**Bench delta robot for teaching pick-and-place**

**Who needs it**
- An integrator is fitting out the automation classroom of one technical college. Each bench needs a small delta robot that students can watch, program and repair.

**What it does**
- Carries 20 g, tool included, in X, Y and Z without tilting or turning it.
- Covers a circle 70 mm across, with the tool's mounting face 35 to 70 mm above the bench.
- Carries the full load 50 mm across the middle of that circle in 1 s.
- Returns to a taught point within 2 mm.

**Site**
- Each bench has a narrow steel shelf, 25 mm wide, its top 240 mm above the bench. It ends 80 mm from the work's centre and has M3 threaded holes 90 and 140 mm from that centre.
- Nothing may stand on the bench under the work. A control box may stand beside it, within 100 x 130 mm and 80 mm high, without plugs.
- Tools have three M3 screws on a 40 mm circle and a 25 mm body that rises through the middle.
- Indoors, 15 to 30 °C, in one-hour lessons.

**Power and safety**
- 24 V DC from an adapter with a 5.5 x 2.1 mm plug; USB type B from the classroom computer. 4 W in all.
- One latching switch stops every drive. Switching on again moves nothing until the user says so.
- The arms stay up when power fails.

**Upkeep**
- Joints and wires stay in view.
- Moving parts can be changed with hand tools, without soldering.

**Mass, volume and cost**
- Under 500 g, control box included.
- 20 robots a year.
- Parts and material at most EUR 80 a robot, with any tooling paid for by the first year's 20.

**Design reasoning**

**What 20 g at the rim asks for**

1. **Load case.** The load is small, but the links hang from the motors too. Tool, platform, links, braces, springs and screws come to an estimated 93 g. With level arms, each shoulder carries 0.093 x 9.81 / 3 = 0.30 N at the elbow. The worst case is the rim of the working circle, where the load is shared unevenly.

**Hanging a delta from a narrow shelf**

2. **Rotary, not linear.** A linear delta needs more than 35 mm of carriage travel a leg: the height of the space, plus the links' changing slope. That means three guides, carriages and screws or belts. A rotary delta needs one arm on each motor shaft, which suits the EUR 80 aim.

3. **Arm 39.5 mm, link 128 mm.** The shoulders lie 185 mm above the bench. With the platform at the far, low edge of the required space, a wrist is 149 mm from its shaft. Arm and link reach 167.5 mm when straight; a 100 mm link would stop at 139.5 mm. A 60 mm arm would raise the load torque by half. I set the working space at 80 mm across, 100 to 150 mm below the shoulders. In it the arms go from 45° up to 64° down, within their travel of 73° and 75°.

4. **A channel as the hanger.** A 10 x 10 x 1.5 mm aluminium channel lies on the shelf and carries the base 90 mm from the nearer screw. A closed tube twists less, but the open channel holds the wires in view and lets a screwdriver reach its web. The price is an estimated 0.5 mm of movement at the loaded platform.

**Three cheap motors and their reserve**

5. **28BYJ-48 geared steppers.** Three NEMA 17 motors at about 200 g each would break the 500 g limit alone. Hobby servos are strong enough but can jump when power returns, which the brief forbids. The small geared stepper weighs 34 g, costs little and has gears that resist the arms' weight.

6. **Arms straight on the shafts.** At 2,048 steps a turn, a step moves the elbow 2π x 39.5 / 2,048 = 0.12 mm. A further gear stage would add torque, but also parts, cost and play at three shoulders. The 50 mm carry turns a shoulder by 28° at most; loaded, at 53°/s and with ramps, it takes 1.6 x 28 / 53 = 0.85 s.

7. **Torque, the same for each shoulder.** Driving the whole coil at 0.1 A gives a calculated 0.048 N m, against 0.034 rated. Both are for 21°/s; what is left at 53°/s and in homing must be measured.

| Case | Needed, N m (estimated) | Reserve |
|---|---|---|
| Middle of the space | 0.017 | 2.8 |
| Homing | 0.022 | 2.2 |
| Within 30 mm of centre, 53°/s | 0.031 | 1.5 |
| Rim, slowed to 21°/s | 0.034 | 1.4 |

The first row is 0.30 N x 39.5 mm = 0.012, plus the arm's own weight and 0.003 for greased joints. The motor's plain bush is the only shoulder bearing.

**Twelve ball joints for almost nothing**

8. **Printed balls and spring-loaded cups.** Twelve bought rod ends would take much of the cost aim and add weight where the motors lift it. Instead, 10 mm balls are printed on the arms and platform, with cups in the links. Two springs pull each pair of links together with 0.3 + 0.027 x (69 - 35) = 1.2 N each, which also takes up play. A brace between the links stops them from spinning. It pivots on the line of the cups, so it follows the pair's sideways swing.

9. **Hollow moving parts.** Links, braces and platform have 0.9 mm walls and 0.6 mm skins; the arms have 1.8 and 0.9 mm. They stay solid round screws, cups and ball necks.

**Finding zero and stopping safely**

10. **One roller switch a leg, above the arm.** Raised all together, the arms would meet their springs at 55°, before the switches. So two arms home at a time while the third sinks to 20° below level. The platform swings 80 mm out, and that room must be kept free.

11. **A two-pole latching rocker.** One pole cuts the motors' 24 V. The other takes the controller's Abort input low, so it stays in alarm until the user resets and homes it.

**Making 20 a year**

Moulds for seven plastic parts can't be paid for by 20 robots, so these are filament-printed.

- Base: PETG, because the motors reach up to 65 °C, too warm for PLA. Printed upright on supports; cross holes drilled.
- Arms, links, braces, platform: ABS, the lightest common filament. Arms and platform print flat, so layers run through the ball necks and each ball starts on a small flat.
- Case and lid: PETG, printed without supports.
- Channel: sawn from stock, drilled and deburred, as wires cross its rims.
- Bought: motors, switches, springs, screws, nuts, inserts, spacer, wire pad, hot-surface labels, ties, connectors, Arduino Uno, CNC shield, three A4988 drivers, rocker, supply socket and resistors.

**Wires that never cross a joint**

- Motors and switches sit on the fixed base. Their wires climb the column and run along the channel under one tie.
- Each motor lead ends in a keyed coupler. Its extension crosses ways 2 and 3, so that each coil lies on one driver bridge.
- All 18 wires to the controller are tied to a post on the case before they reach their plugs.

**Assembly and service**

1. Sand balls and cups; cut the link between each motor's centre taps.
2. Fit switches and motor nuts to the base.
3. On the bench, fix each arm to its shaft with a set screw and stick a hot-surface label on the motor's back, then screw the motor into its seat.
4. Drive the anchor screws into the links and hook on the slack springs.
5. Grease the cups, seat each pair on its four balls, slide in the brace and pin it.
6. Screw the channel to the base's saddle, then fit the spacer and cross screw. Lay and tie the wires.
7. Fit the socket and boards in the case, set the drivers to 0.1 A, plug in and tie the leads, and close the lid.
8. Screw the channel to the shelf and the case to the bench. Set the arms level, home them and test the stop.

Before any repair, switch off and let the motors cool for 20 minutes; the instructions must open with this rule. To change a link, take out its brace, spread the pair and unhook the springs. An arm comes off with its motor.

**Check against the brief**

- Payload 20 g: to be tested. Reserve at the rim is only 1.4, and dry cups would eat into it. Grease is essential.
- No tilt or turn: met in the layout, by the three parallel pairs; the small tilt from joint play, shaft play and the channel's twist is to be tested.
- Working space: met, 80 mm across, tool face 30 to 80 mm above the bench.
- 50 mm in 1 s: met by calculation, 1.6 x 28 / 53 = 0.85 s; torque to be tested.
- Return within 2 mm: to be tested. Gear play is unknown, and there are no encoders; homing after each job shows lost steps only beyond 5°, which is 3.4 mm at the elbow and up to some 10 mm at the platform. That threshold must come under 1°, or some 2 mm at the platform.
- Shelf and tool fit: met in size. The channel's underside is at 185 + 60 - 5 = 240 mm, its holes at 90 and 140 mm. The tool opening is 29 mm. The M3 screws for shelf, bench and tool are not among the robot's parts. The platform's plain holes need thread-forming ones, and the case two holes in the bench; the buyer has yet to be asked about both.
- Clear bench: met under the work; the control box starts 180 - 57 = 123 mm from its centre.
- Control box: met, 91 x 114 x 66 mm over its socket, cable tie, ears and post.
- Temperature and one-hour lessons: to be tested with warm motors. Their bare steel cans, at up to 65 °C, can burn a student who grips one for some seconds. So each has a hot-surface label on its back, and repairs wait until 20 minutes after switching off. At 34 g, about 1 W and a 35 °C rise, a motor's time constant is an estimated 0.034 x 460 x 35 = 550 s, so by then it is down to about 34 °C in a room at 30 °C.
- Supply: 24 V and both plugs met; 4 W is estimated, to be tested.
- Stop and restart: the stop is met by the circuit; to be tested on every robot. Staying in alarm needs the controller's program, which isn't in the model yet and must be written.
- Arms stay up: to be tested. There are no brakes, only gear friction and detent torque. If the logic loses power too, the user must set the arms level by hand jogs before homing.
- Joints and wires in view: met on the robot; the boards are cased.
- Hand-tool repair: met for arms, links, braces, platform, motors and limit switches, with spares supplied ready to fit. Spare arms come with their inserts, and spare motors with their centre taps parted and their label on. A bare limit switch would need soldering, so spare switches come with their two wires soldered on and a crimp plug at the end. A change then takes only a screwdriver, cutters and a new cable tie; an arm or motor also needs a 1.5 mm key.
- Mass: estimated 290 + 90 + 60 = 440 g of 500. Infill and wires can still shift that, so the first robot has to be weighed.
- 20 a year: met, with no moulds: 16 printed pieces x 20 = 320 a year, some six a week.
- EUR 80: not costed; the parts list must be priced for 20 robots before release. The motors, printed joints and stock channel serve it.

design.py (build123d, millimetres) builds the pieces and their assembly, and ends with product, the parts list, where each made piece names the folder of its shop programs. Its other words: bodies: what moves as one, the first standing still; joins: how the copies of a body hold; joints: a tree, each at 0 in the pose drawn; holds_by: the pair that keeps a setting, or hand, or load; flexible: thin and springy; loops: pins that close a linkage; followers: pushed along until they touch; springs: their two ends; cables: drawn only; order: each copy with the way it comes from, and how far; show: about six seconds of the product at work; stands: false if it is held, hung or bolted down; mounted: what a wall, door or bench holds; in_place: wound, tied or threaded where it sits; yearly: how many are made in a year; spec: the ratings, loads, sizes and flows of such a product; drives: what moves each axis; tools: tool points with their payload. Part 1 of 2:

FILE: design.py
"""Printed rotary delta robot with three geared steppers, hung from an aluminium channel."""
import math

from build123d import *


# Kinematics. A leg's frame has x outward, y along its motor shaft and z up from the shoulder axes.
LEGS, LEG_STEP, SIDES = (1, 2, 3), 120, (-1, 1)
SHOULDER_Z = 185  # shoulder axes above the bench
SHOULDER_R = 35.5
ARM_L = 39.5
LINK_L = 128
BALL_SPAN = 60
WRIST_R = 36
POSE = {1: 27.5, 2: 28, 3: 26}  # arms below level
ARM_UP, ARM_DOWN = 73, 75  # travel from level: up to one degree past the switch's trip, and down to 7 short of the wing's lower ear pad
ARM_WAIT = 20  # below level, where one arm waits while the other two go to their switches
SKEW = 37  # sideways swing of a pair of links

# Screws and nuts: ISO 7045 and ISO 4032 unless named
M3, M3_CLEAR, M3_PILOT, M3_HEAD = 3, 3.4, 2.5, (5.6, 2.4)
NUT_AF, NUT_H = 5.5, 2.4
LOCK_NUT_H, LOCK_COLLAR_D = 4, 5.2  # ISO 10511
M23, M23_CLEAR, M23_PILOT, M23_HEAD = 2.3, 2.7, 1.9, (4.9, 1.8)  # the size that the switches take
M2, M2_CLEAR, M2_PILOT, M2_HEAD = 2, 2.4, 1.7, (4, 1.6)  # the linkage's screws
FORMED_PITCH = {M2: 0.4, M23: 0.4, M3: 0.5}  # of the screws that form their own thread in a pilot hole
MOTOR_SCREW_L, RAIL_SCREW_L = 10, 35
SWITCH_SCREW_L, ANCHOR_L, PIVOT_L, SADDLE_SCREW_L, CASE_SCREW_L = 12, 14, 14, 10, 6
INSERT_D, INSERT_L, SET_SCREW_L, SET_SCREW_KEY = 4, 3, 3, 1.5  # M3 heat-set insert and ISO 4026 set screw in an arm's hub
LEAD_IN = 0.4  # chamfer of mouths, and of edges that lie on the printer's bed

# Motor, 28BYJ-48
CAN_D, CAN_H, CAN_OFFSET = 28, 19, 8
EAR_PITCH, EAR_W, EAR_T, EAR_HOLE = 35, 7, 0.8, 4.2
BOSS_D, BOSS_H, BUSH_D = 9, 1.5, 7.5
CAN_ROUND, CAN_WALL, RIM_GAP_W = 1.2, 0.8, 9
STAKE_ANGLES, STAKE_W = (45, 65, 125, 145), 1.2  # to each side of the shaft
SHAFT_D, SHAFT_L, SHAFT_IN, FLATS, FLATS_L = 5, 10, 5.5, 3, 6
COVER_W, COVER_OUT, COVER_H, COVER_FLANGE_W = 14.6, 17, 16.5, 17.1
LEAD_OUT, LEAD_DEPTH = 15.5, 3.5  # where the leads leave the cover: from the can's axis, behind the ears
TOP_SPEED, LOADED_SPEED = 88, 53  # degrees a second at the shaft: empty, and with a tool
CAN_R = SHOULDER_R - CAN_OFFSET
LABEL_SIDE, LABEL_T = 20, 0.2  # hot-surface label, within the flat of the can's back

# Limit switch, subminiature 20 x 10 with a roller lever
SWITCH_L, SWITCH_H, SWITCH_T, SWITCH_FOOT = 19.8, 10.2, 6.4, 2.9
SWITCH_TOP = SWITCH_H - SWITCH_FOOT
SWITCH_PITCH, SWITCH_HOLE = 9.5, 2.35
SWITCH_AT, SWITCH_TILT = (24.5, 36.5), 20
TAG_X, TAG_W, TAG_L, TAG_T = (-8, 0.8, 8), 3.6, 4.5, 0.5  # common, normally open, normally closed
TAG_EYE_Y = -SWITCH_FOOT - TAG_L + TAG_W / 2
LEVER_AT, LEVER_LIFT, LEVER_L, LEVER_W, LEVER_T = (-8.6, 7.6), 15, 18, 4.2, 0.3
LEVER_TRAVEL = 10  # it trips after 7 degrees
ROLLER_D, ROLLER_RISE, AXLE_D = 4.8, 4.2, 2
PLUNGER_X, PLUNGER_D, PLUNGER_L = -2.5, 2, 2.8

# Rail and cable tie
RAIL_W, RAIL_WALL, RAIL_NOSE, RAIL_Z = 10, 1.5, 46, 60
RAIL_L = 200
MOUNT_X = (90, 140)  # two M3 screws hold the rail on a shelf; its twist then moves the loaded platform 0.5 mm at most
SPACER_D, SPACER_BORE, SPACER_L = 6, 3.2, RAIL_W - 2 * RAIL_WALL  # carries the cross screw's pull from wall to wall
TIE_X, TIE_W, TIE_T, TIE_RISE, TIE_TAIL = 29, 2.5, 1, 2.5, 25
TIE_HEAD = (4.7, 5, 3.6)
WIRE_PAD_L, WIRE_PAD_W = 8, 6  # square rubber strip in the channel: it lifts the wires above the rims, where the tie grips them

# Base
COLUMN_R, BASE_BOTTOM, BASE_TOP, TOP_ROUND = 20.5, -23, 49, 1
WING_Y, WING_T, WING_ROUND = -6.5, 5.4, 0.5
NUT_SINK = 2  # hexagonal seats of the nuts' own size: pushed in, they stay and can't turn
SEAT_DEPTH, SEAT_PLAY, SEAT_TAPER = 0.6, 0.2, 20  # a shallow seat of the motor's outline places and clocks it
MOTOR_Y = WING_Y + SEAT_DEPTH
EAR_PAD_R, WING_WAIST, WAIST_R = 5.5, 25, 10
BAY_X, BAY_TOP, BAY_SLOPE = 5.5, 22.6, 35  # the room for a motor's cover and leads
LOBE_R, LOBE_ARC = 11.5, 130
TAB_HALF, NICHE_BACK, NICHE_FLOOR = 10, 10, 11  # from the middle of the switch's holes
LUG_W, LUG_T, LUG_GAP, LUG_FOOT = 13, 5, RAIL_W + 0.1, 2
SADDLE_L, SADDLE_PITCH, SADDLE_TOP = 21, 14, RAIL_Z - RAIL_W / 2  # between the lugs; two screws draw the rail's web onto it, which levels the base
SADDLE_HOLE_DEPTH = 10
WEB_HOLES = (-SADDLE_PITCH / 2, SADDLE_PITCH / 2, *MOUNT_X)

# Arms, links, braces and platform carry about 1 N and are hollow for lightness, but solid round screws, cups and necks
WALL, SKIN, M2_BOSS = 0.9, 0.6, 5  # two beads, four layers, and the plastic across a screw

# Balls, upper arm and platform
PLATE_T = 9.6
BALL_D, NECK_D, NECK_ROOT = 10, 4.6, 0.8
END_HALF, END_OUT, END_IN, END_CORNER = 24, 4.5, 5, 3  # the bar that carries a pair of balls
HUB_W, HUB_BACK = 8, 4.5
HUB_Y = MOTOR_Y + SHAFT_L - FLATS_L  # the hub stops on the shoulder of the shaft's flats, to one side of the balls' middle
HUB_PLAY = 0.1  # a thumb-push fit; the set screw takes it up and seats the shaft on the bore's upper flat
SET_SCREW_Y = HUB_Y + HUB_W / 2
FLANK_START = 7
ARM_WALL, ARM_SKIN, ARM_RIB_PITCH, ARM_RIBS = 1.8, 0.9, 8, 4  # round an arm's closed cells
PLATFORM_HOLE, PLATFORM_WAIST, PLATFORM_IN = 29, 25, 4
NECK_BLOCK = 3  # solid behind each neck
TOOL_PCD, TOOL_BOSS, TOOL_HOLE_DEPTH = 40, 6, 8  # three bosses, flush with its rims, seat a tool and take its thread-forming M3 screws

# Forearm link and brace
LINK_W, LINK_T = 18, 6
CUP_TOP, CUP_TOP_D = 8, 13
CUP_FOOT_D = 7  # of the cone that carries a cup inside the link
CUP_Z, CUP_PLAY = 6.5, 0.3  # the cup's centre above the outer face, and its play on the ball
SLOT_L, SLOT_W = 40, 6
EYE_SLOT_X, EYE_SLOT_L, EYE_SLOT_W = 47, 10, 2
ANCHOR_X, ANCHOR_Z = 45, LINK_T / 2  # on the coils' axis, 2 mm from the slots' middles, so that the springs pull straight
PIVOT_LUG_D = 11  # the brace pivots on the line of the cups, so that it skews with the pair
PIVOT_SINK_D, PIVOT_SINK = 4.5, 1.8
BRACE_W, BRACE_T = 9, 5.7
BRACE_FLOAT = 0.6  # its holes are this much long, so that the springs seat the cups whatever the prints' sizes
SCREW_SIDE = {1: 1, 2: -1, 3: -1}  # a pair's screws enter from its outer or its inner edge

# Extension spring: 0.027 N/mm and 0.3 N wound in; free 35 and fitted 69 inside the hooks, so it pulls 1.2 N, three times a link's largest load
SPRING_D, SPRING_WIRE, SPRING_TURNS, SPRING_BODY = 6.3, 0.4, 45, 53
HOOK_R, HOOK_TAIL = 1.6, 1
ANCHOR_SPAN = BALL_SPAN + 2 * (CUP_Z - ANCHOR_Z)

# Controller on the bench: Arduino Uno R3, CNC shield V3 and three A4988 modules
UNO_L, UNO_W, PCB_T = 68.6, 53.3, 1.6
UNO_HOLES, UNO_HOLE = ((-19, 24.1), (-20.3, -24.1), (31.7, 8.9), (31.7, -19)), 3.2  # the first is too near a header for a screw's head
USB_Y, USB_Z = 11.4, PCB_T + 5.3
PITCH, PIN_W, PIN_IN, SOCKET_H, BAR_H = 2.54, 0.64, 6, 8.5, 2.5
CONTACT_W = PIN_W - 0.04
UNO_HEADERS = ((-4.1, 24.1, 10), (20.3, 24.1, 8), (2.5, -24.1, 8), (22.9, -24.1, 6))  # x, y, pins
SHIELD_Z = PCB_T + SOCKET_H + BAR_H
DRIVER_BAYS = ((-11, 11.5), (11, 11.5), (-11, -11.5), (11, -11.5))  # X, Y, Z and the empty A
DRIVER_W, DRIVER_L, DRIVER_ROWS = 15.2, 20.3, 12.7
MOTOR_HEADER_X = 11  # from its driver
SIGNAL_AT, SIGNAL_ROWS = (30, 12), 13  # the shield's own block of pins, from its first row; each row is a signal and a ground
LIMIT_ROWS, LIMIT_ROW, ABORT_ROW = 6, {1: 4, 2: 2, 3: 0}, 9  # the end stops are Z+, Z-, Y+, Y-, X+, X-
KEY_ROWS = (LIMIT_ROWS - 1, ABORT_ROW)  # their ground pins are clipped and those ways of the plugs are blanked, which keys them
CRIMP_PLUG_H = 14
TERMINAL_AT, TERMINAL, TERMINAL_PITCH, TERMINAL_WIRE_Z = (-29, -14), (7.6, 10, 10), 5, 3
CLAMP_D, CLAMP_H = 3.6, 9

# The motors' keyed headers and plugs, KK 254, in place of the bare pins beside the drivers
MOTOR_WAYS = 4
KK_W, KK_BASE_H, KK_WALL_T, KK_WALL_H, KK_PLUG_H, KK_PLAY = 5.8, 3.3, 0.9, 11.7, 12.7, 0.1
KK_RAMP_Z, KK_RAMP_R = 6, 0.45  # the friction lock, above the header's base

# The controller's case, about the middle of its underside
CASE_AT = (180, -55)
CASE_L, CASE_W, CASE_H, CASE_WALL = 86, 90, 52, 1.6  # floor and lid are as thick as the walls
CASE_BOSS, CASE_PILOT, CASE_HOLE_DEPTH = 6, 2, 5.5
CASE_EAR_W, CASE_EAR_T = 12, 3  # two M3 screws hold it on the bench
UNO_Y, UNO_Z, PEG_D = 14, CASE_WALL + 5, UNO_HOLE - 0.2
USB_WINDOW, USB_CORNER = (13, 12), 1.5  # for a type B plug; the wall beside it shuts the Uno's own DC jack off from the 24 V plug
VENT_L, VENT_W, VENT_PITCH, VENTS, VENT_Z = 26, 2, 6, 7, 21
LIP_W, LIP_H, LID_PLAY = 1.2, 2, 0.3
POST_W, POST_T, POST_RISE, POST_GROOVE = 8, 5, 14, 5  # all wires from the robot are tied to it
POST_X, POST_TIE_Z = CASE_L / 2 - POST_T, CASE_H + POST_RISE / 2
BAY_Y = -28  # beside the boards, for the supply's socket and switch

# The 24 V supply: a 5.5 x 2.1 panel socket and a two-pole rocker switch, 21 x 24
JACK_Z, JACK_FLANGE, JACK_NECK, JACK_FLATS, JACK_L, JACK_PLAY = 16, (13.8, 2), 12, 11, 14, 0.2
JACK_MOUTH, JACK_DEEP, JACK_PIN, JACK_NUT = 6.3, 10, 2, (14, 4.3)
JACK_TAG, JACK_TAG_Y = (2.2, 0.4, 4.5), (0, -4, 4)  # centre pin, sleeve, and a spare
ROCKER_X, ROCKER_RIM, ROCKER_CUT, ROCKER_DEPTH, ROCKER_TILT = 15, (21, 24, 2), (19.4, 22), 12.5, 10
ROCKER_R, ROCKER_W = 8.3, 20
ROCKER_TAB, ROCKER_TAB_PITCH, ROCKER_POLE_PITCH, ROCKER_EYE, ROCKER_EYE_Z = (0.8, 4.8, 7.5), 7, 11, 1.4, -17
RESISTOR_D, RESISTOR_L, RESISTOR_WIRE, RESISTOR_OUT, CHIP = 2.3, 6.3, 0.6, 3, (3.2, 1.6, 0.55)  # axial 0207, and 1206

# Wires
LEAD_D, WIRE_D, SUPPLY_D, WIRE_BEND = 1.2, 1.3, 1.8, 5
HARNESS_T = len(LEGS) * WIRE_D  # at the case's post each leg's six wires make one layer
COUPLER_L = 28  # where a switch's wires meet their jumper leads
COUPLER_AT = {1: ((67, -17, 59), (1, -0.4, -0.1)), 2: ((86, -9, 69), (1, -0.4, -0.1)), 3: ((46, -7.5, 68), (1, -0.1, -0.5))}  # its near end, its direction
XH_PITCH, XH_PLUG, XH_SOCKET, XH_L = 2.5, (14.8, 4.1), (17.3, 6.2, 11), 14  # JST XH, 5 ways: a motor's own 240 mm lead meets its extension
XH_AT = {1: ((96, -66, 56), (1, -0.2, -0.1)), 2: ((142, -26, 46), (1, -0.3, -0.5)), 3: ((108, -44, 54), (1, -0.25, -0.3))}

ON_FLOOR = (Align.CENTER, Align.CENTER, Align.MIN)
HANGING = (Align.CENTER, Align.CENTER, Align.MAX)
SWITCH_SEAT = Plane((SWITCH_AT[0], WING_Y + WING_T, SWITCH_AT[1]), x_dir=Vector(0, 0, 1).rotate(Axis.Y, SWITCH_TILT), z_dir=(0, 1, 0)).location
LEVER_SEAT = Location((*LEVER_AT, SWITCH_T / 2), (0, 0, LEVER_LIFT))


def turned(leg):
    return Rot(0, 0, LEG_STEP * (leg - 1))


def point(place, x=0, y=0, z=0):
    return (place * Pos(x, y, z)).position


def way(place, x=0, y=0, z=0):
    return point(place, x, y, z) - place.position


def wing():
    """The plate that carries one motor by its ears and, above it, one switch."""
    root, corner, foot = (point(SWITCH_SEAT, x, y) for x, y in ((TAB_HALF, -NICHE_BACK), (TAB_HALF, SWITCH_TOP), (-1.5 * TAB_HALF, SWITCH_TOP)))
    ear, waist = Vector(CAN_R, EAR_PITCH / 2), Vector(WING_WAIST, 0)
    slant = math.asin(EAR_PAD_R / (ear - waist).length)
    touch = waist + (ear - waist).rotate(Axis.Z, -math.degrees(slant)) * math.cos(slant)
    with BuildPart() as plate:
        with BuildSketch(Plane.XZ.offset(-WING_Y)) as side:
            Polygon((0, BASE_BOTTOM), (CAN_R, BASE_BOTTOM), (touch.X, -touch.Y), waist, touch, (foot.X, foot.Z), (corner.X, corner.Z), (root.X, BASE_TOP), (0, BASE_TOP), align=None)
            fillet(side.vertices().sort_by_distance(waist)[0], WAIST_R)
            with Locations(ear, (ear.X, -ear.Y)):
                Circle(EAR_PAD_R)
            fillet([side.vertices().sort_by_distance(at)[0] for at in (ear + (0, EAR_PAD_R), (corner.X, corner.Z))], TOP_ROUND)
        extrude(amount=-WING_T)
        rims = plate.faces().filter_by(Plane.XZ).edges()
        fillet([edge for edge in rims if edge.center().X > COLUMN_R and edge.center().Z > BASE_BOTTOM + 1], WING_ROUND)
    return plate.part


def lug():
    """One cheek of the fork that holds the rail, on a sloping foot."""
    with BuildPart() as cheek:
        with BuildSketch(Plane.XZ):
            with Locations((0, RAIL_Z)):
                Circle(LUG_W / 2)
                Rectangle(LUG_W, RAIL_Z - BASE_TOP, align=(Align.CENTER, Align.MAX))
        extrude(amount=LUG_T / 2, both=True)
        chamfer(cheek.edges().filter_by_position(Axis.Z, BASE_TOP + LUG_FOOT, RAIL_Z + LUG_W).filter_by(Axis.Y, reverse=True), LEAD_IN)
        with BuildSketch(Plane.XY.offset(BASE_TOP)):
            Rectangle(LUG_W + 2 * LUG_FOOT, LUG_T + 2 * LUG_FOOT)
        extrude(amount=LUG_FOOT + LEAD_IN, taper=45)
    return cheek.part


def motor_bay():
    """What the column gives up to a motor's cover and leads; the corner beside it is rounded."""
    centre = Vector(BAY_X - LOBE_R, WING_Y)
    with BuildPart() as bay:
        with BuildSketch(Plane.XY.offset(BASE_BOTTOM)):
            with BuildLine():
                lobe = CenterArc(centre, LOBE_R, -LOBE_ARC, LOBE_ARC)
                Polyline(lobe @ 1, (CAN_R, WING_Y), (CAN_R, -CAN_R), ((lobe @ 0).X, -CAN_R), lobe @ 0)
            make_face()
        extrude(amount=BAY_TOP - BASE_BOTTOM)
        split(bisect_by=Plane((BAY_X - 1, 0, BAY_TOP), z_dir=Vector(0, 0, 1).rotate(Axis.Y, -BAY_SLOPE)), keep=Keep.BOTTOM)
    return bay.part


def motor_seat():
    """The outline of a 28BYJ-48's can, ears and cover about the can's axis, flaring from the seat's floor as a lead-in."""
    with BuildPart() as seat:
        with BuildSketch():
            Circle((CAN_D + SEAT_PLAY) / 2)
        extrude(amount=SEAT_DEPTH, taper=-SEAT_TAPER)
        with BuildSketch():
            SlotCenterToCenter(EAR_PITCH, EAR_W + SEAT_PLAY, rotation=90)
        extrude(amount=SEAT_DEPTH, taper=-SEAT_TAPER)
        Box(COVER_OUT + LEAD_IN, COVER_FLANGE_W + 2 * LEAD_IN, SEAT_DEPTH, align=(Align.MAX, Align.CENTER, Align.MIN))
    return seat.part


def nut_seat():
    """A hexagon with a flared mouth, from its floor."""
    with BuildPart() as seat:
        with BuildSketch():
            RegularPolygon(NUT_AF / 2, 6, major_radius=False, rotation=30)
        extrude(amount=NUT_SINK - LEAD_IN)
        extrude(seat.faces().sort_by(Axis.Z)[-1], LEAD_IN, taper=-45)
    return seat.part


def make_base():
    plate, cheek, bay, seat, hexagon = wing(), lug(), motor_bay(), motor_seat(), nut_seat()
    with BuildPart() as base:
        with BuildSketch(Plane.XY.offset(BASE_BOTTOM)):
            Circle(COLUMN_R)
        extrude(amount=BASE_TOP - BASE_BOTTOM)
        fillet(base.edges().sort_by(Axis.Z)[-1], TOP_ROUND)
        for leg in LEGS:
            add(turned(leg) * bay, mode=Mode.SUBTRACT)
            with Locations(turned(leg) * SWITCH_SEAT * Pos(-NICHE_FLOOR, -NICHE_BACK)):
                Box(2 * SWITCH_L, SWITCH_L, 1.5 * COLUMN_R, align=Align.MIN, mode=Mode.SUBTRACT)  # niche for the switch and its tags
        with PolarLocations(0, len(LEGS)):
            add(plate)
        with GridLocations(0, LUG_GAP + LUG_T, 1, 2):
            add(cheek)
        with Locations(Plane.XZ.location * Pos(0, RAIL_Z)):
            Cylinder(M3_CLEAR / 2, LUG_GAP + 2 * LUG_T, mode=Mode.SUBTRACT)
        with BuildSketch(Plane.XY.offset(BASE_TOP)):  # the rail's saddle
            RectangleRounded(SADDLE_L, LUG_GAP, (SADDLE_L - LUG_W) / 2)
        extrude(amount=SADDLE_TOP - BASE_TOP)
        with Locations((0, 0, SADDLE_TOP)), GridLocations(SADDLE_PITCH, 0, 2, 1):
            CounterSinkHole(M3_PILOT / 2, M3_PILOT / 2 + LEAD_IN, SADDLE_HOLE_DEPTH, 90)
        for leg in LEGS:
            with Locations(turned(leg) * Pos(CAN_R, MOTOR_Y) * Rot(90, 0, 0)):
                add(seat, mode=Mode.SUBTRACT)
            with Locations(turned(leg) * Pos(CAN_R, WING_Y + WING_T - NUT_SINK) * Rot(-90, 0, 0)), GridLocations(0, EAR_PITCH, 1, 2):
                Cylinder(M3_CLEAR / 2, WING_T - NUT_SINK, align=HANGING, mode=Mode.SUBTRACT)  # 28BYJ-48 ears
                add(hexagon, mode=Mode.SUBTRACT)
            with Locations(turned(leg) * SWITCH_SEAT), GridLocations(SWITCH_PITCH, 0, 2, 1):
                Cylinder(M23_PILOT / 2, WING_T, align=HANGING, mode=Mode.SUBTRACT)  # subminiature switch pattern
    return base.part


def ball_pair():
    """Two balls on their necks along y, each with a small flat on which it starts from the bed."""
    with BuildPart() as pair:
        with GridLocations(0, BALL_SPAN, 1, 2):
            Sphere(BALL_D / 2)
        with BuildSketch():
            Rectangle(NECK_D / 2, BALL_SPAN, align=(Align.MIN, Align.CENTER))
            Rectangle(NECK_D / 2 + NECK_ROOT, 2 * (END_HALF + NECK_ROOT), align=(Align.MIN, Align.CENTER))
            with Locations((NECK_D / 2 + NECK_ROOT, 0)), GridLocations(0, 2 * (END_HALF + NECK_ROOT), 1, 2):
                Circle(NECK_ROOT, mode=Mode.SUBTRACT)
        revolve(axis=Axis.Y)
        Box(2 * BALL_D, 2 * BALL_SPAN, PLATE_T, mode=Mode.INTERSECT)
    return pair.part


def make_upper_arm():
    tip, heel, balls = ARM_L + END_OUT, ARM_L - END_IN, ball_pair()
    with BuildPart() as arm:
        with BuildSketch() as plan:
            with BuildLine():
                for hub, end in ((HUB_Y, -END_HALF), (HUB_Y + HUB_W, END_HALF)):
                    Line((-HUB_BACK, hub), (FLANK_START, hub))
                    TangentArc((FLANK_START, hub), (heel, end), tangent=(1, 0))
                    Line((heel, end), (tip, end))
                Line((tip, -END_HALF), (tip, END_HALF))
                Line((-HUB_BACK, HUB_Y), (-HUB_BACK, HUB_Y + HUB_W))
            make_face()
            fillet(plan.vertices().filter_by_position(Axis.X, heel, tip), END_CORNER)
        extrude(amount=PLATE_T / 2, both=True)
        chamfer(arm.faces().filter_by(Plane.XY).edges(), LEAD_IN)
        with Locations((ARM_L, 0)):
            add(balls)
        with BuildSketch(Plane.XY.offset(ARM_SKIN - PLATE_T / 2)):  # closed cells; the hub stays solid
            add(plan.sketch)
            offset(amount=-ARM_WALL)
            with Locations((FLANK_START, 0)):
                Rectangle(ARM_L, BALL_SPAN, align=(Align.MAX, Align.CENTER), mode=Mode.SUBTRACT)
            with Locations((ARM_L, HUB_Y + HUB_W / 2)), GridLocations(0, ARM_RIB_PITCH, 1, ARM_RIBS):
                Rectangle(2 * ARM_L, WALL, mode=Mode.SUBTRACT)
            with Locations((ARM_L, 0)), GridLocations(0, 2 * END_HALF, 1, 2):
                Rectangle(2 * END_IN + 2 * END_CORNER, 2 * NECK_BLOCK, mode=Mode.SUBTRACT)
        extrude(amount=PLATE_T - 2 * ARM_SKIN, mode=Mode.SUBTRACT)
        with BuildSketch(Plane.XZ):  # for the 28BYJ-48's flatted shaft
            Circle((SHAFT_D + HUB_PLAY) / 2)
            with Locations((0, -HUB_PLAY / 2)):
                Rectangle(2 * SHAFT_D, FLATS + HUB_PLAY, mode=Mode.INTERSECT)
        extrude(amount=HUB_W, both=True, mode=Mode.SUBTRACT)
        chamfer(arm.faces().filter_by(Plane.XZ).sort_by_distance((0, HUB_Y, 0))[0].inner_wires()[0].edges(), LEAD_IN)
        with Locations(Pos(0, SET_SCREW_Y, -PLATE_T / 2) * Rot(180, 0, 0)):
            CounterSinkHole(INSERT_D / 2, INSERT_D / 2 + LEAD_IN, PLATE_T / 2, 90)  # for the set screw's insert
    return arm.part


def make_platform():
    tip, heel, balls = WRIST_R + END_OUT, WRIST_R - PLATFORM_IN, ball_pair()
    with BuildPart() as platform:
        with BuildSketch() as plan:
            with BuildLine():
                for leg in LEGS:
                    this, following = turned(leg), turned(leg + 1)
                    Polyline(point(this, heel, -END_HALF), point(this, tip, -END_HALF), point(this, tip, END_HALF), point(this, heel, END_HALF))
                    ThreePointArc(point(this, heel, END_HALF), point(turned(leg + 0.5), PLATFORM_WAIST), point(following, heel, -END_HALF))
            make_face()
            fillet(plan.vertices(), END_CORNER)
            Circle(PLATFORM_HOLE / 2, mode=Mode.SUBTRACT)
        extrude(amount=PLATE_T / 2, both=True)
        chamfer(platform.faces().sort_by(Axis.Z)[-1].edges(), LEAD_IN)
        with PolarLocations(WRIST_R, len(LEGS)):
            add(balls)
        with BuildSketch(Plane.XY.offset(-PLATE_T / 2)):  # pockets, open to the underside
            add(plan.sketch)
            offset(amount=-WALL)
            with PolarLocations(0, len(LEGS), LEG_STEP / 2):
                Rectangle(WRIST_R, WALL, align=(Align.MIN, Align.CENTER), mode=Mode.SUBTRACT)
            with PolarLocations(TOOL_PCD / 2, len(LEGS), LEG_STEP / 2):
                Circle(TOOL_BOSS / 2, mode=Mode.SUBTRACT)
            with PolarLocations(WRIST_R, len(LEGS)), GridLocations(0, 2 * END_HALF, 1, 2):
                Rectangle(2 * PLATFORM_IN + 2 * END_CORNER, 2 * NECK_BLOCK, mode=Mode.SUBTRACT)
        extrude(amount=PLATE_T - SKIN, mode=Mode.SUBTRACT)
        with Locations(Pos(0, 0, -PLATE_T / 2) * Rot(180, 0, 0)), PolarLocations(TOOL_PCD / 2, len(LEGS), LEG_STEP / 2):
            CounterSinkHole(M3_PILOT / 2, M3_PILOT / 2 + LEAD_IN, TOOL_HOLE_DEPTH, 90)
    return platform.part


def link_cells():
    """The closed cells inside a link, to each side of a middle rib, so that their roofs bridge 8 mm at most."""
    with BuildPart() as cells:
        with BuildSketch(Plane.XY.offset(SKIN)):
            SlotCenterToCenter(LINK_L, LINK_W - 2 * WALL)
            Rectangle(LINK_L + LINK_W, WALL, mode=Mode.SUBTRACT)
            Rectangle(SLOT_L + 2 * WALL, SLOT_W + 2 * WALL, mode=Mode.SUBTRACT)
            Rectangle(PIVOT_LUG_D, LINK_W, mode=Mode.SUBTRACT)
            with GridLocations(2 * EYE_SLOT_X, 0, 2, 1):
                Ellipse(EYE_SLOT_L / 2 + WALL, EYE_SLOT_W / 2 + WALL, mode=Mode.SUBTRACT)
            with GridLocations(2 * ANCHOR_X, 0, 2, 1):
                Rectangle(M2_BOSS, LINK_W, mode=Mode.SUBTRACT)
        extrude(amount=LINK_T - 2 * SKIN)
        with GridLocations(LINK_L, 0, 2, 1):
            Cone(CUP_FOOT_D / 2, CUP_TOP_D / 2, LINK_T - SKIN, align=ON_FLOOR, mode=Mode.SUBTRACT)
    return cells.part


def make_forearm_link():
    """Lies on its outer face; its screws enter from +y."""
    cup_r, cells = (BALL_D + CUP_PLAY) / 2, link_cells()
    with BuildPart() as link:
        with BuildSketch():
            SlotCenterToCenter(LINK_L, LINK_W)
        extrude(amount=LINK_T)
        chamfer(link.faces().sort_by(Axis.Z)[0].edges(), LEAD_IN)
        add(cells, mode=Mode.SUBTRACT)
        with Locations((0, 0, LINK_T)), GridLocations(LINK_L, 0, 2, 1):
            Cone(LINK_W / 2, CUP_TOP_D / 2, CUP_TOP - LINK_T, align=ON_FLOOR)
        with BuildSketch(Plane.XZ):  # the brace's lugs, which the slot parts in two
            with Locations((0, CUP_Z)):
                Circle(PIVOT_LUG_D / 2)
        extrude(amount=LINK_W / 2, both=True)
        with BuildSketch():
            Rectangle(SLOT_L, SLOT_W)
            with GridLocations(2 * EYE_SLOT_X, 0, 2, 1):
                Ellipse(EYE_SLOT_L / 2, EYE_SLOT_W / 2)
        extrude(amount=CUP_Z + PIVOT_LUG_D, mode=Mode.SUBTRACT)
        with Locations((0, 0, CUP_Z)), GridLocations(LINK_L, 0, 2, 1):
            Sphere(cup_r, mode=Mode.SUBTRACT)
        with Locations((0, 0, CUP_TOP)), GridLocations(LINK_L, 0, 2, 1):
            CounterSinkHole(cup_r, cup_r + LEAD_IN, CUP_TOP - CUP_Z, 90)  # the mouth is as wide as the cup, so the springs draw the ball in freely
        with BuildSketch(Plane.XZ):
            with Locations((-ANCHOR_X, ANCHOR_Z), (ANCHOR_X, ANCHOR_Z), (0, CUP_Z)):
                Circle(M2_PILOT / 2)
        extrude(amount=LINK_W / 2, both=True, mode=Mode.SUBTRACT)
        with Locations(Pos(0, LINK_W / 2, CUP_Z) * Rot(-90, 0, 0)):
            Hole(PIVOT_SINK_D / 2, PIVOT_SINK)
    return link.part


def make_cross_brace():
    with BuildPart() as brace:
        with BuildSketch():
            SlotCenterToCenter(BALL_SPAN, BRACE_W)
            with GridLocations(BALL_SPAN - CUP_PLAY, 0, 2, 1):
                SlotCenterToCenter(BRACE_FLOAT, M2_CLEAR, mode=Mode.SUBTRACT)
        extrude(amount=BRACE_T / 2, both=True)
        chamfer([e for face in brace.faces().filter_by(Plane.XY) for e in face.outer_wire().edges()], LEAD_IN)
        Box(BALL_SPAN - BRACE_W, BRACE_W - 2 * WALL, BRACE_T - 2 * SKIN, mode=Mode.SUBTRACT)
    return brace.part


def make_rail():
    with BuildPart() as rail:
        with BuildSketch(Plane.YZ.offset(-RAIL_NOSE)):
            Rectangle(RAIL_W, RAIL_W)
            with Locations((0, RAIL_WALL)):
                Rectangle(RAIL_W - 2 * RAIL_WALL, RAIL_W, mode=Mode.SUBTRACT)
        extrude(amount=RAIL_L)
        with Locations(Plane.XZ, *[(x, 0) for x in WEB_HOLES]):
            Hole(M3_CLEAR / 2)
    return rail.part


def make_motor():
    with BuildPart() as motor:
        with Locations((0, -CAN_OFFSET)):
            Cylinder(CAN_D / 2, CAN_H, align=HANGING)
            fillet(motor.edges().group_by(Axis.Z)[0], CAN_ROUND)
            with Locations(*[Rot(0, 0, side * angle) * Pos(0, CAN_D / 2) for angle in STAKE_ANGLES for side in SIDES]):
                Box(STAKE_W, 2 * CAN_WALL, EAR_T, align=HANGING, mode=Mode.SUBTRACT)  # stakes that hold the front plate
        with BuildSketch():  # the gap in the can's rim beside the boss
            with Locations((0, -CAN_OFFSET)):
                Rectangle(RIM_GAP_W, CAN_D, align=(Align.CENTER, Align.MIN))
                Circle(CAN_D / 2 - CAN_WALL, mode=Mode.SUBTRACT)
        extrude(amount=-EAR_T, mode=Mode.SUBTRACT)
        with BuildSketch():
            with Locations((0, -CAN_OFFSET)):
                SlotCenterToCenter(EAR_PITCH, EAR_W)
                with GridLocations(EAR_PITCH, 0, 2, 1):
                    Circle(EAR_HOLE / 2, mode=Mode.SUBTRACT)
        extrude(amount=-EAR_T)
        Cylinder(BOSS_D / 2, BOSS_H, align=ON_FLOOR)
        fillet(motor.edges().group_by(Axis.Z)[-1], 0.4)
        with Locations((0, 0, BOSS_H)):
            Hole(BUSH_D / 2, 0.2)  # the bush lies a little below the boss's rim
        Cylinder(SHAFT_D / 2 + 0.05, 2 * SHAFT_IN + 0.1, mode=Mode.SUBTRACT)  # the shaft's bush
    return motor.part


def make_motor_cover():
    with BuildPart() as cover:
        with Locations((0, -CAN_OFFSET, -0.5)):
            Box(COVER_W, COVER_OUT, COVER_H, align=(Align.CENTER, Align.MAX, Align.MAX))
            fillet(cover.edges().filter_by(Axis.Z), 0.6)
            Box(COVER_FLANGE_W, CAN_D / 2 - 0.5, COVER_H, align=(Align.CENTER, Align.MAX, Align.MAX))
        with Locations((0, -CAN_OFFSET - LEAD_OUT)):
            Box(COVER_W - 5, COVER_OUT, 2 * LEAD_DEPTH, align=(Align.CENTER, Align.MAX, Align.MAX), mode=Mode.SUBTRACT)  # mouth for the leads
        with Locations((0, -CAN_OFFSET)):
            Cylinder(CAN_D / 2, CAN_H, align=HANGING, mode=Mode.SUBTRACT)
    return cover.part


def make_motor_shaft():
    with BuildPart() as shaft:
        with Locations((0, 0, -SHAFT_IN)):
            Cylinder(SHAFT_D / 2, SHAFT_IN + SHAFT_L, align=ON_FLOOR)
        with Locations((0, 0, SHAFT_L)), GridLocations(FLATS + SHAFT_D, 0, 2, 1):
            Box(SHAFT_D, SHAFT_D, FLATS_L, align=HANGING, mode=Mode.SUBTRACT)
    return shaft.part


def make_heat_label():
    """A triangle on the back of a motor's can, with its point upward."""
    tip = LABEL_SIDE / math.sqrt(3)
    with BuildPart() as label:
        with BuildSketch(Plane.XY.offset(-CAN_H)):
            with Locations((0, -CAN_OFFSET)):
                Polygon((tip, 0), (-tip / 2, LABEL_SIDE / 2), (-tip / 2, -LABEL_SIDE / 2), align=None)
        extrude(amount=-LABEL_T)
    return label.part


def make_switch():
    with BuildPart() as case:
        with Locations((0, SWITCH_TOP - SWITCH_H / 2)):
            Box(SWITCH_L, SWITCH_H, SWITCH_T, align=ON_FLOOR)
        chamfer(case.edges().filter_by(Axis.Z), 0.4)
        with GridLocations(SWITCH_PITCH, 0, 2, 1):
            Hole(SWITCH_HOLE / 2)
        with Locations((PLUNGER_X, SWITCH_TOP, SWITCH_T / 2)):
            Box(PLUNGER_D + 1.8, 2 * PLUNGER_L, PLUNGER_D + 0.2, mode=Mode.SUBTRACT)  # the plunger's guide
        with Locations(LEVER_SEAT):
            Cylinder(0.65, LEVER_W + 0.2, mode=Mode.SUBTRACT)  # the lever's hinge
        with Locations((SWITCH_L / 2, SWITCH_TOP - SWITCH_H / 2)):
            Box(0.6, 0.8, SWITCH_T, align=ON_FLOOR, mode=Mode.SUBTRACT)  # joint of case and lid
    return case.part


def make_switch_tags():
    with BuildPart() as tags:
        with Locations(*[(x, -SWITCH_FOOT - TAG_L / 2, SWITCH_T / 2) for x in TAG_X]):
            Box(TAG_T, TAG_L, TAG_W)
        with Locations((0, TAG_EYE_Y, SWITCH_T / 2)):
            Cylinder(0.8, SWITCH_L, rotation=(0, 90, 0), mode=Mode.SUBTRACT)
    return tags.part


def make_switch_lever():
    """About its hinge, along x."""
    with BuildPart() as lever:
        Cylinder(0.6, LEVER_W)
        Box(LEVER_L + ROLLER_D / 3, LEVER_T, LEVER_W, align=(Align.MIN, Align.CENTER, Align.CENTER))
        with BuildSketch(*[Plane.XY.offset(side * (LEVER_W - LEVER_T) / 2) for side in SIDES]):
            with Locations((LEVER_L, ROLLER_RISE)):
                Circle(ROLLER_D / 3)
                Rectangle(2 * ROLLER_D / 3, ROLLER_RISE, align=(Align.CENTER, Align.MAX))
        extrude(amount=LEVER_T / 2, both=True)
        with Locations((LEVER_L, ROLLER_RISE)):
            Cylinder(AXLE_D / 2, LEVER_W + 1)
    return lever.part


def make_switch_roller():
    with BuildPart() as roller:
        with Locations((LEVER_L, ROLLER_RISE)):
            Cylinder(ROLLER_D / 2, LEVER_W - 2 * LEVER_T - 0.2)
            Hole(AXLE_D / 2)
    return roller.part


def make_switch_plunger():
    with BuildPart() as plunger:
        with Locations((PLUNGER_X - LEVER_AT[0], -LEVER_T / 2)):
            Box(PLUNGER_D, PLUNGER_L, PLUNGER_D, align=(Align.CENTER, Align.MAX, Align.CENTER))
        fillet(plunger.edges().filter_by(Axis.Y), 0.6)
    return plunger.part


def make_spring():
    """Along z, as stretched. Its hooks are centred on the coil's axis and open toward -x, so that they go over screws that are already in."""
    r, half = (SPRING_D - SPRING_WIRE) / 2, SPRING_BODY / 2
    hook_z = (ANCHOR_SPAN + M2 + SPRING_WIRE) / 2 - HOOK_R
    with BuildPart() as spring:
        with BuildLine() as wire:
            coil = Helix(SPRING_BODY / SPRING_TURNS, SPRING_BODY, r, center=(0, 0, -half))
            for end, side in zip((0, 1), SIDES):
                root, shank, tip = (HOOK_R, 0, side * (half + r)), (HOOK_R, 0, side * hook_z), (-HOOK_R, 0, side * hook_z)
                Spline(coil @ end, (r / 2, side * r / 2, side * (half + 2 * SPRING_WIRE)), root, tangents=((coil % end) * side, (0, 0, side)))
                Line(root, shank)
                ThreePointArc(shank, (0, 0, side * (hook_z + HOOK_R)), tip)
                Line(tip, (-HOOK_R, 0, side * (hook_z - HOOK_TAIL)))
        path = wire.wire()
        with BuildSketch(Plane(path @ 0, z_dir=path % 0)):
            Circle(SPRING_WIRE / 2)
        sweep(path=path)
    return spring.part


def make_screw(length, d=M3, head=M3_HEAD):
    head_d, head_h = head
    with BuildPart() as screw:
        Cylinder(head_d / 2, head_h, align=ON_FLOOR)
        fillet(screw.edges().sort_by(Axis.Z)[-1], head_h / 2)
        Cylinder(d / 2, length, align=HANGING)
        chamfer(screw.edges().sort_by(Axis.Z)[0], 0.35)
        with BuildSketch(Plane.XZ, Plane.YZ):  # cross recess
            Polygon((-0.5, 0.6), (0.5, 0.6), (d / 2, head_h), (-d / 2, head_h), align=None)
        extrude(amount=0.35, both=True, mode=Mode.SUBTRACT)
    return screw.part


def make_nut(locking=False):
    with BuildPart() as nut:
        with BuildSketch():
            RegularPolygon(NUT_AF / 2, 6, major_radius=False)
        extrude(amount=NUT_H)
        if locking:
            Cylinder(LOCK_COLLAR_D / 2, LOCK_NUT_H, align=ON_FLOOR)
        Hole(M3 / 2)
    return nut.part


def make_set_screw():
    with BuildPart() as screw:
        Cylinder(M3 / 2, SET_SCREW_L, align=HANGING)
        chamfer(screw.edges().sort_by(Axis.Z)[0], 0.35)
        with BuildSketch():
            RegularPolygon(SET_SCREW_KEY / 2, 6, major_radius=False)
        extrude(amount=-1.2, mode=Mode.SUBTRACT)
    return screw.part


def make_insert():
    with BuildPart() as insert:
        Cylinder(INSERT_D / 2, INSERT_L, align=HANGING)
        Hole(M3 / 2)
    return insert.part


def make_spacer():
    with BuildPart() as spacer:
        Cylinder(SPACER_D / 2, SPACER_L, align=ON_FLOOR)
        Hole(SPACER_BORE / 2)
    return spacer.part


def tie_round(wide, high, head_at, tail):
    """A tie drawn tight round a rectangle about x, with its head on top."""
    with BuildPart() as tie:
        with BuildSketch(Plane.YZ):
            RectangleRounded(wide + 2 * TIE_T, high + 2 * TIE_T, TIE_T)
            Rectangle(wide, high, mode=Mode.SUBTRACT)
        extrude(amount=TIE_W / 2, both=True)
        with Locations((0, *head_at)):
            Box(*TIE_HEAD)
            Box(TIE_W, TIE_T, tail, align=ON_FLOOR)
    return tie.part


def make_cable_tie():
    """Round the rail and the wires that stand above its rim; the tail is left on."""
    high = RAIL_W + TIE_RISE
    return tie_round(RAIL_W, high, ((RAIL_W + TIE_T) / 2, (high + TIE_HEAD[2] + TIE_T) / 2), TIE_TAIL)


def make_harness_tie():
    """Round the case's post and the wires that lie against it; the tail is cut flush."""
    high = HARNESS_T + POST_T - TIE_T
    return tie_round(POST_W, high, (0, (high + TIE_HEAD[2]) / 2), TIE_HEAD[2] / 2)


def make_wire_pad():
    with BuildPart() as pad:
        Box(WIRE_PAD_L, WIRE_PAD_W, WIRE_PAD_W, align=ON_FLOOR)
    return pad.part


def pin_row(x, y, count, along_y=False):
    steps = [PITCH * (n - (count - 1) / 2) for n in range(count)]
    return [(x, y + d) if along_y else (x + d, y) for d in steps]


UNO_PINS = [p for header in UNO_HEADERS for p in pin_row(*header)]
DRIVER_PINS = [p for side in SIDES for p in pin_row(side * DRIVER_ROWS / 2, 0, 8, True)]
BAY_PINS = [(x + u, y + v) for x, y in DRIVER_BAYS for u, v in DRIVER_PINS]
SPARE_PINS = pin_row(DRIVER_BAYS[-1][0] + MOTOR_HEADER_X, DRIVER_BAYS[-1][1], MOTOR_WAYS, True)
SIGNAL_PINS = [pin_row(SIGNAL_AT[0], SIGNAL_AT[1] - row * PITCH, 2) for row in range(SIGNAL_ROWS)]
KEY_PINS = [SIGNAL_PINS[row][-1] for row in KEY_ROWS]
BARE_PINS = SPARE_PINS + [p for row in SIGNAL_PINS for p in row]


def header_bars(pins, z, height, hole):
    """The plastic of pin headers or sockets."""
    with BuildPart() as bars:
        with BuildSketch(Plane.XY.offset(z)):
            with Locations(*pins):
                Rectangle(PITCH + 0.02, PITCH + 0.02)
        extrude(amount=height)
        with Locations(*[(x, y, z + height) for x, y in pins]):
            Box(hole, hole, height, align=HANGING, mode=Mode.SUBTRACT)
    return bars.part


def make_controller():
    with BuildPart() as board:
        with BuildSketch():
            RectangleRounded(UNO_L, UNO_W, 1.5)
            with Locations(*UNO_HOLES):
                Circle(UNO_HOLE / 2, mode=Mode.SUBTRACT)
        extrude(amount=PCB_T)
    return board.part


def make_controller_sockets():
    headers = header_bars(UNO_PINS, PCB_T, SOCKET_H, CONTACT_W)
    with BuildPart() as parts:
        add(headers)
        with Locations((12, -10, PCB_T)):
            Box(35, 9, 7, align=ON_FLOOR)  # ATmega328P in its socket
        with Locations((-UNO_L / 2 + 5, -18, PCB_T + 5.4)):
            Box(14, 9, 10.8)  # DC jack
            with Locations((-3, 0, 1)):
                Cylinder(3.1, 9, rotation=(0, 90, 0), mode=Mode.SUBTRACT)
    return parts.part


def make_controller_usb():
    with BuildPart() as shell:
        with Locations((-UNO_L / 2 + 1.8, USB_Y, USB_Z)):
            Box(16, 12, 10.6)
            with Locations((-4, 0)):
                Box(9, 8.5, 7.8, mode=Mode.SUBTRACT)  # USB type B
    return shell.part


def make_shield():
    with BuildPart() as board:
        with BuildSketch():
            RectangleRounded(UNO_L, UNO_W, 1.5)
        extrude(amount=PCB_T)
    return board.part


def make_shield_sockets():
    bars = [header_bars(UNO_PINS, -BAR_H, BAR_H, PIN_W), header_bars(BAY_PINS, PCB_T, SOCKET_H, CONTACT_W), header_bars(BARE_PINS, PCB_T, BAR_H, PIN_W)]
    with BuildPart() as parts:
        add(bars)
        with Locations(*[(x, y + 4, PCB_T) for x, y in DRIVER_BAYS]):
            Cylinder(3.15, 7.7, align=ON_FLOOR)  # 100 uF under each driver
    return parts.part


def make_shield_pins():
    with BuildPart() as pins:
        with Locations(*UNO_PINS):
            Box(PIN_W, PIN_W, BAR_H + PIN_IN, align=HANGING)
        with Locations(*[(x, y, PCB_T) for x, y in BARE_PINS]):
            Box(PIN_W, PIN_W, BAR_H + PIN_IN, align=ON_FLOOR)
        with Locations(*[(x, y, PCB_T + BAR_H) for x, y in KEY_PINS]):
            Box(PITCH, PITCH, PIN_IN, align=ON_FLOOR, mode=Mode.SUBTRACT)
        with Locations(*[(x, y, PCB_T) for x, y in BAY_PINS]):
            Box(CONTACT_W, CONTACT_W, SOCKET_H - PIN_IN, align=ON_FLOOR)  # the contacts of the drivers' sockets
        with Locations((*TERMINAL_AT, PCB_T)), GridLocations(0, TERMINAL_PITCH, 1, 2):
            Cylinder(CLAMP_D / 2, CLAMP_H, align=ON_FLOOR)  # the terminal's clamps and their screws
            with Locations((0, 0, CLAMP_H)):
                Box(0.7, CLAMP_D, 0.7, align=HANGING, mode=Mode.SUBTRACT)
    return pins.part


def make_shield_terminal():
    with BuildPart() as block:
        with Locations((*TERMINAL_AT, PCB_T)):
            Box(*TERMINAL, align=ON_FLOOR)
            with GridLocations(0, TERMINAL_PITCH, 1, 2):
                Cylinder(CLAMP_D / 2, TERMINAL[2], align=ON_FLOOR, mode=Mode.SUBTRACT)
                with Locations((0, 0, TERMINAL_WIRE_Z)):
                    Box(TERMINAL[0], 3, 3, align=(Align.MAX, Align.CENTER, Align.CENTER), mode=Mode.SUBTRACT)
    return block.part


def make_driver():
    with BuildPart() as module:
        with Locations((0, 0, BAR_H)):
            Box(DRIVER_W, DRIVER_L, PCB_T, align=ON_FLOOR)
        with GridLocations(DRIVER_ROWS, 0, 2, 1):
            Box(BAR_H, DRIVER_L, BAR_H, align=ON_FLOOR)
        with Locations(*DRIVER_PINS):
            Box(PIN_W, PIN_W, PIN_IN, align=HANGING)
        with Locations((0, 7.5, BAR_H + PCB_T)):
            Cylinder(1.5, 1.4, align=ON_FLOOR)  # current trimmer
    return module.part


def make_driver_heat_sink():
    with BuildPart() as sink:
        with Locations((0, -1, BAR_H + PCB_T)):
            Box(9, 9, 6, align=ON_FLOOR)
            with Locations((0, 0, 2)), GridLocations(2, 0, 4, 1):
                Box(1.1, 9, 4, align=ON_FLOOR, mode=Mode.SUBTRACT)
    return sink.part


def make_header(ways):
    """KK 254 header: pins along x, and at +y the wall that keys and locks the plug."""
    with BuildPart() as header:
        Box(ways * PITCH, KK_W, KK_BASE_H, align=ON_FLOOR)
        with Locations((0, KK_W / 2)):
            Box((ways - 1) * PITCH, KK_WALL_T, KK_WALL_H, align=(Align.CENTER, Align.MAX, Align.MIN))
        with Locations((0, KK_W / 2 - KK_WALL_T, KK_BASE_H + KK_RAMP_Z)):
            Cylinder(KK_RAMP_R, (ways - 1) * PITCH, rotation=(0, 90, 0))
        with Locations(*pin_row(0, 0, ways)):
            Box(PIN_W, PIN_W, KK_BASE_H + PIN_IN, align=ON_FLOOR)
    return header.part

def make_plug(ways):
    """KK 254 crimp housing: its ribs straddle the header's wall, so it goes on neither reversed nor one way along."""
    with BuildPart() as plug:
        Box(ways * PITCH + 0.6, KK_W, KK_PLUG_H, align=ON_FLOOR)
        with Locations((0, KK_W / 2)):
            Box((ways - 1) * PITCH + 2 * KK_PLAY, KK_WALL_T + KK_PLAY, KK_PLUG_H, align=(Align.CENTER, Align.MAX, Align.MIN), mode=Mode.SUBTRACT)
        with Locations((0, KK_W / 2 - KK_WALL_T, KK_RAMP_Z)):
            Cylinder(KK_RAMP_R + KK_PLAY / 2, (ways - 1) * PITCH + 2 * KK_PLAY, rotation=(0, 90, 0), mode=Mode.SUBTRACT)
        with Locations(*pin_row(0, 0, ways)):
            Box(PIN_W, PIN_W, PIN_IN + 0.5, align=ON_FLOOR, mode=Mode.SUBTRACT)
            with Locations((0, 0, KK_PLUG_H)):
                Box(1.8, 1.8, 2, mode=Mode.SUBTRACT)
    return plug.part


def make_signal_plug(rows):
    """Crimp housing for so many rows of the shield's signal pins, from the first row toward -y; its last way is blanked."""
    ways = [p for row in range(rows) for p in pin_row(0, -row * PITCH, 2)][:-1]
    with BuildPart() as plug:
        with Locations((0, PITCH / 2)):
            Box(2 * PITCH, rows * PITCH, CRIMP_PLUG_H, align=(Align.CENTER, Align.MAX, Align.MIN))
        with Locations(*ways):
            Box(CONTACT_W, CONTACT_W, PIN_IN + 0.5, align=ON_FLOOR, mode=Mode.SUBTRACT)
            with Locations((0, 0, CRIMP_PLUG_H)):
                Box(1.8, 1.8, 2, mode=Mode.SUBTRACT)
    return plug.part


def make_coupler():
    """A two-way plug in its socket, along z."""
    with BuildPart() as coupler:
        Box(2 * PITCH, BAR_H, COUPLER_L, align=ON_FLOOR)
        with Locations((0, 0, COUPLER_L / 2)), GridLocations(0, BAR_H, 1, 2):
            Box(2 * PITCH, 0.4, 0.4, mode=Mode.SUBTRACT)
        with Locations(*pin_row(0, 0, 2)):
            Hole(WIRE_D / 2 + 0.1)
    return coupler.part


def make_lead_coupler():
    """A keyed five-way plug in its socket, along z."""
    with BuildPart() as coupler:
        Box(*XH_PLUG, XH_L, align=ON_FLOOR)
        with Locations((0, 0, XH_L)):
            Box(*XH_SOCKET, align=HANGING)
        with GridLocations(XH_PITCH, 0, 5, 1):
            Hole(LEAD_D / 2 + 0.2)
    return coupler.part


def make_supply_switch():
    """Its rim seats on the panel at z = 0. Each pole has its two tabs in a row along x."""
    cut_l, cut_w = ROCKER_CUT
    end = cut_l / 2 - 0.3
    with BuildPart() as housing:
        Box(*ROCKER_RIM, align=ON_FLOOR)
        fillet(housing.edges().filter_by(Axis.Z), 1)
        chamfer(housing.faces().sort_by(Axis.Z)[-1].edges(), 0.5)
        Box(cut_l - 0.5, cut_w - 0.3, ROCKER_DEPTH, align=HANGING)
        with BuildSketch(Plane.XZ):  # snap wedges
            Polygon((end, -0.8), (end + 0.75, -2.9), (end, -8), align=None)
            mirror(about=Plane.YZ)
        extrude(amount=5, both=True)
        with Locations((0, 0, ROCKER_RIM[2] / 2)):
            Box(2 * ROCKER_R + 0.3, ROCKER_W + 0.3, 11, mode=Mode.SUBTRACT)  # the rocker's well
            Cylinder(0.65, ROCKER_W + 1.2, rotation=(90, 0, 0), mode=Mode.SUBTRACT)
        with Locations((ROCKER_TAB_PITCH / 2, 0, -ROCKER_DEPTH)), GridLocations(ROCKER_TAB_PITCH, ROCKER_POLE_PITCH, 2, 2):
            Box(*ROCKER_TAB, align=HANGING)
            with Locations((0, 0, ROCKER_DEPTH + ROCKER_EYE_Z)):
                Cylinder(ROCKER_EYE / 2, 2, rotation=(0, 90, 0), mode=Mode.SUBTRACT)
    return housing.part


def make_supply_rocker():
    rise = 1.3 + ROCKER_R * math.tan(math.radians(ROCKER_TILT))
    with BuildPart() as rocker:
        with BuildSketch(Plane.XZ):
            Circle(ROCKER_R)
            Polygon((-ROCKER_R, -2), (ROCKER_R, -2), (ROCKER_R, rise), (0, 1.3), (-ROCKER_R, rise), align=None, mode=Mode.INTERSECT)
        extrude(amount=ROCKER_W / 2, both=True)
        Cylinder(0.6, ROCKER_W + 1.1, rotation=(90, 0, 0))
    return rocker.part


def make_supply_jack():
    """Its flange seats on the panel at z = 0, and the plug enters from +z."""
    flange_d, flange_h = JACK_FLANGE
    with BuildPart() as jack:
        Cylinder(JACK_NECK / 2, JACK_L, align=HANGING)
        Box(JACK_NECK, JACK_FLATS, JACK_L, align=HANGING, mode=Mode.INTERSECT)
        Cylinder(flange_d / 2, flange_h, align=ON_FLOOR)
        chamfer(jack.edges().group_by(Axis.Z)[-1], 0.5)
        with Locations((0, 0, flange_h)):
            Hole(JACK_MOUTH / 2, JACK_DEEP)
        with Locations((0, 0, flange_h - JACK_DEEP)):
            Cylinder(JACK_PIN / 2, JACK_DEEP - 1, align=ON_FLOOR)
        with Locations(*[(0, y, -JACK_L) for y in JACK_TAG_Y]):
            Box(*JACK_TAG, align=HANGING)
    return jack.part


def make_jack_nut():
    across, high = JACK_NUT
    with BuildPart() as nut:
        with BuildSketch():
            RegularPolygon(across / 2, 6, major_radius=False, rotation=30)
            Circle(JACK_NECK / 2, mode=Mode.SUBTRACT)
        extrude(amount=-high)
    return nut.part


def make_sense_resistor():
    """Along y, with its leads bent toward -x, into the eyes of the switch's two poles."""
    half = ROCKER_POLE_PITCH / 2
    with BuildPart() as resistor:
        with BuildLine() as lead:
            FilletPolyline((-RESISTOR_OUT - 1, -half), (0, -half), (0, half), (-RESISTOR_OUT - 1, half), radius=1)
        with BuildSketch(Plane(lead.line @ 0, z_dir=lead.line % 0)):
            Circle(RESISTOR_WIRE / 2)
        sweep()
        Cylinder(RESISTOR_D / 2, RESISTOR_L, rotation=(90, 0, 0))
    return resistor.part


def make_pull_down_resistor():
    with BuildPart() as chip:
        Box(*CHIP, align=HANGING)
    return chip.part


LID_SCREWS = [(u * (CASE_L - CASE_BOSS) / 2, v * (CASE_W - CASE_BOSS) / 2) for u in SIDES for v in SIDES]
BOARD_SEATS = [(x, y + UNO_Y, UNO_Z) for x, y in UNO_HOLES]
PORT_WALL = Plane((-CASE_L / 2, 0, 0), x_dir=(0, -1, 0), z_dir=(-1, 0, 0))


def make_controller_case():
    with BuildPart() as case:
        with BuildSketch():
            RectangleRounded(CASE_L, CASE_W, CASE_BOSS / 2)
        extrude(amount=CASE_H)
        with BuildSketch():  # ears
            SlotCenterToCenter(CASE_W + CASE_EAR_W, CASE_EAR_W, rotation=90)
            with GridLocations(0, CASE_W + CASE_EAR_W, 1, 2):
                Circle(M3_CLEAR / 2, mode=Mode.SUBTRACT)
        extrude(amount=CASE_EAR_T)
        chamfer(case.faces().sort_by(Axis.Z)[0].outer_wire().edges(), LEAD_IN)
        with BuildSketch(Plane.XY.offset(CASE_WALL)):
            Rectangle(CASE_L - 2 * CASE_WALL, CASE_W - 2 * CASE_WALL)
            with Locations(*LID_SCREWS):
                RectangleRounded(CASE_BOSS, CASE_BOSS, CASE_BOSS / 3, mode=Mode.SUBTRACT)
        extrude(amount=CASE_H, mode=Mode.SUBTRACT)
        with Locations(*BOARD_SEATS):  # Arduino Uno R3 hole pattern: a peg and three screws
            Cylinder(CASE_BOSS / 2, UNO_Z - CASE_WALL, align=HANGING)
        with Locations(BOARD_SEATS[0]):
            Cylinder(PEG_D / 2, PCB_T + LEAD_IN, align=ON_FLOOR)
        chamfer(case.faces().filter_by(Plane.XY).sort_by_distance(Vector(BOARD_SEATS[0]) + (0, 0, PCB_T))[0].edges(), LEAD_IN)
        with Locations(*BOARD_SEATS[1:], *[(x, y, CASE_H) for x, y in LID_SCREWS]):
            CounterSinkHole(CASE_PILOT / 2, CASE_PILOT / 2 + LEAD_IN, CASE_HOLE_DEPTH, 90)
        with Locations((POST_X, UNO_Y, CASE_WALL)):
            Box(POST_T, POST_W, CASE_H + POST_RISE - CASE_WALL, align=(Align.MIN, Align.CENTER, Align.MIN))
        chamfer(case.faces().sort_by(Axis.Z)[-1].edges(), TIE_T / 2)
        with BuildSketch(Plane.XZ.offset(-UNO_Y)):  # the tie's groove
            with Locations((CASE_L / 2, POST_TIE_Z)):
                Trapezoid(POST_GROOVE + 2 * TIE_T, TIE_T, 45, rotation=90, align=(Align.CENTER, Align.MIN))
        extrude(amount=POST_W / 2, both=True, mode=Mode.SUBTRACT)
        with BuildSketch(PORT_WALL) as ports:
            with Locations((-UNO_Y - USB_Y, UNO_Z + USB_Z)):
                Rectangle(*USB_WINDOW)
            chamfer(ports.vertices(), USB_CORNER)
        extrude(amount=-CASE_WALL, mode=Mode.SUBTRACT)
        with BuildSketch(PORT_WALL):  # for the panel socket's M12 neck and its flats
            with Locations((-BAY_Y, JACK_Z)):
                Circle((JACK_NECK + JACK_PLAY) / 2)
                Rectangle(2 * JACK_NECK, JACK_FLATS + JACK_PLAY, mode=Mode.INTERSECT)
        extrude(amount=-CASE_WALL, mode=Mode.SUBTRACT)
        with BuildSketch(Plane.XZ.offset(-CASE_W / 2)):  # air inlet
            with Locations((0, VENT_Z)), GridLocations(VENT_PITCH, 0, VENTS, 1):
                SlotOverall(VENT_L, VENT_W, rotation=90)
        extrude(amount=CASE_WALL, mode=Mode.SUBTRACT)
    return case.part


def make_case_lid():
    """Its underside lies on z = 0. The notch clears the post, the wires and their tie, so it lifts off without undoing them."""
    lip_l, lip_w = (size - 2 * (CASE_WALL + LID_PLAY) for size in (CASE_L, CASE_W))
    with BuildPart() as lid:
        with BuildSketch():
            RectangleRounded(CASE_L, CASE_W, CASE_BOSS / 2)
        extrude(amount=CASE_WALL)
        chamfer(lid.faces().sort_by(Axis.Z)[-1].edges(), LEAD_IN)
        with BuildSketch():  # a lip along each wall places it
            Rectangle(lip_l, lip_w)
            Rectangle(lip_l - 2 * LIP_W, lip_w - 2 * LIP_W, mode=Mode.SUBTRACT)
            with Locations(*LID_SCREWS):
                Rectangle(2 * CASE_BOSS, 2 * CASE_BOSS, mode=Mode.SUBTRACT)
        extrude(amount=-LIP_H)
        chamfer(lid.edges().group_by(Axis.Z)[0], LID_PLAY)
        with BuildSketch():
            with Locations(*LID_SCREWS):
                Circle(M23_CLEAR / 2)
            with Locations((ROCKER_X, BAY_Y)):  # cut-out of a 21 x 24 rocker switch
                Rectangle(*ROCKER_CUT)
            with Locations((0, UNO_Y)), GridLocations(VENT_PITCH, 0, VENTS, 1):  # air outlet, over the drivers
                SlotOverall(VENT_L, VENT_W, rotation=90)
            with Locations((CASE_L / 2, UNO_Y)):
                RectangleRounded(2 * (POST_T + HARNESS_T + TIE_T + 2 * LID_PLAY), POST_W + 2 * (TIE_T + 2 * LID_PLAY), TIE_T)
        extrude(amount=LIP_H, both=True, mode=Mode.SUBTRACT)
    return lid.part


# Places
CENTRE = Pos(0, 0, SHOULDER_Z)
RAIL = CENTRE * Pos(0, 0, RAIL_Z)
LEG = {k: CENTRE * turned(k) for k in LEGS}
ARM = {k: LEG[k] * Pos(SHOULDER_R, 0) * Rot(0, POSE[k], 0) for k in LEGS}
MOTOR = {k: LEG[k] * Plane((SHOULDER_R, MOTOR_Y, 0), x_dir=(0, 0, 1), z_dir=(0, 1, 0)).location for k in LEGS}
HUB = {k: ARM[k] * Pos(0, SET_SCREW_Y, -PLATE_T / 2) * Rot(180, 0, 0) for k in LEGS}  # on the arm's underside, z toward the key
SWITCH = {k: LEG[k] * SWITCH_SEAT for k in LEGS}
LEVER = {k: SWITCH[k] * LEVER_SEAT for k in LEGS}
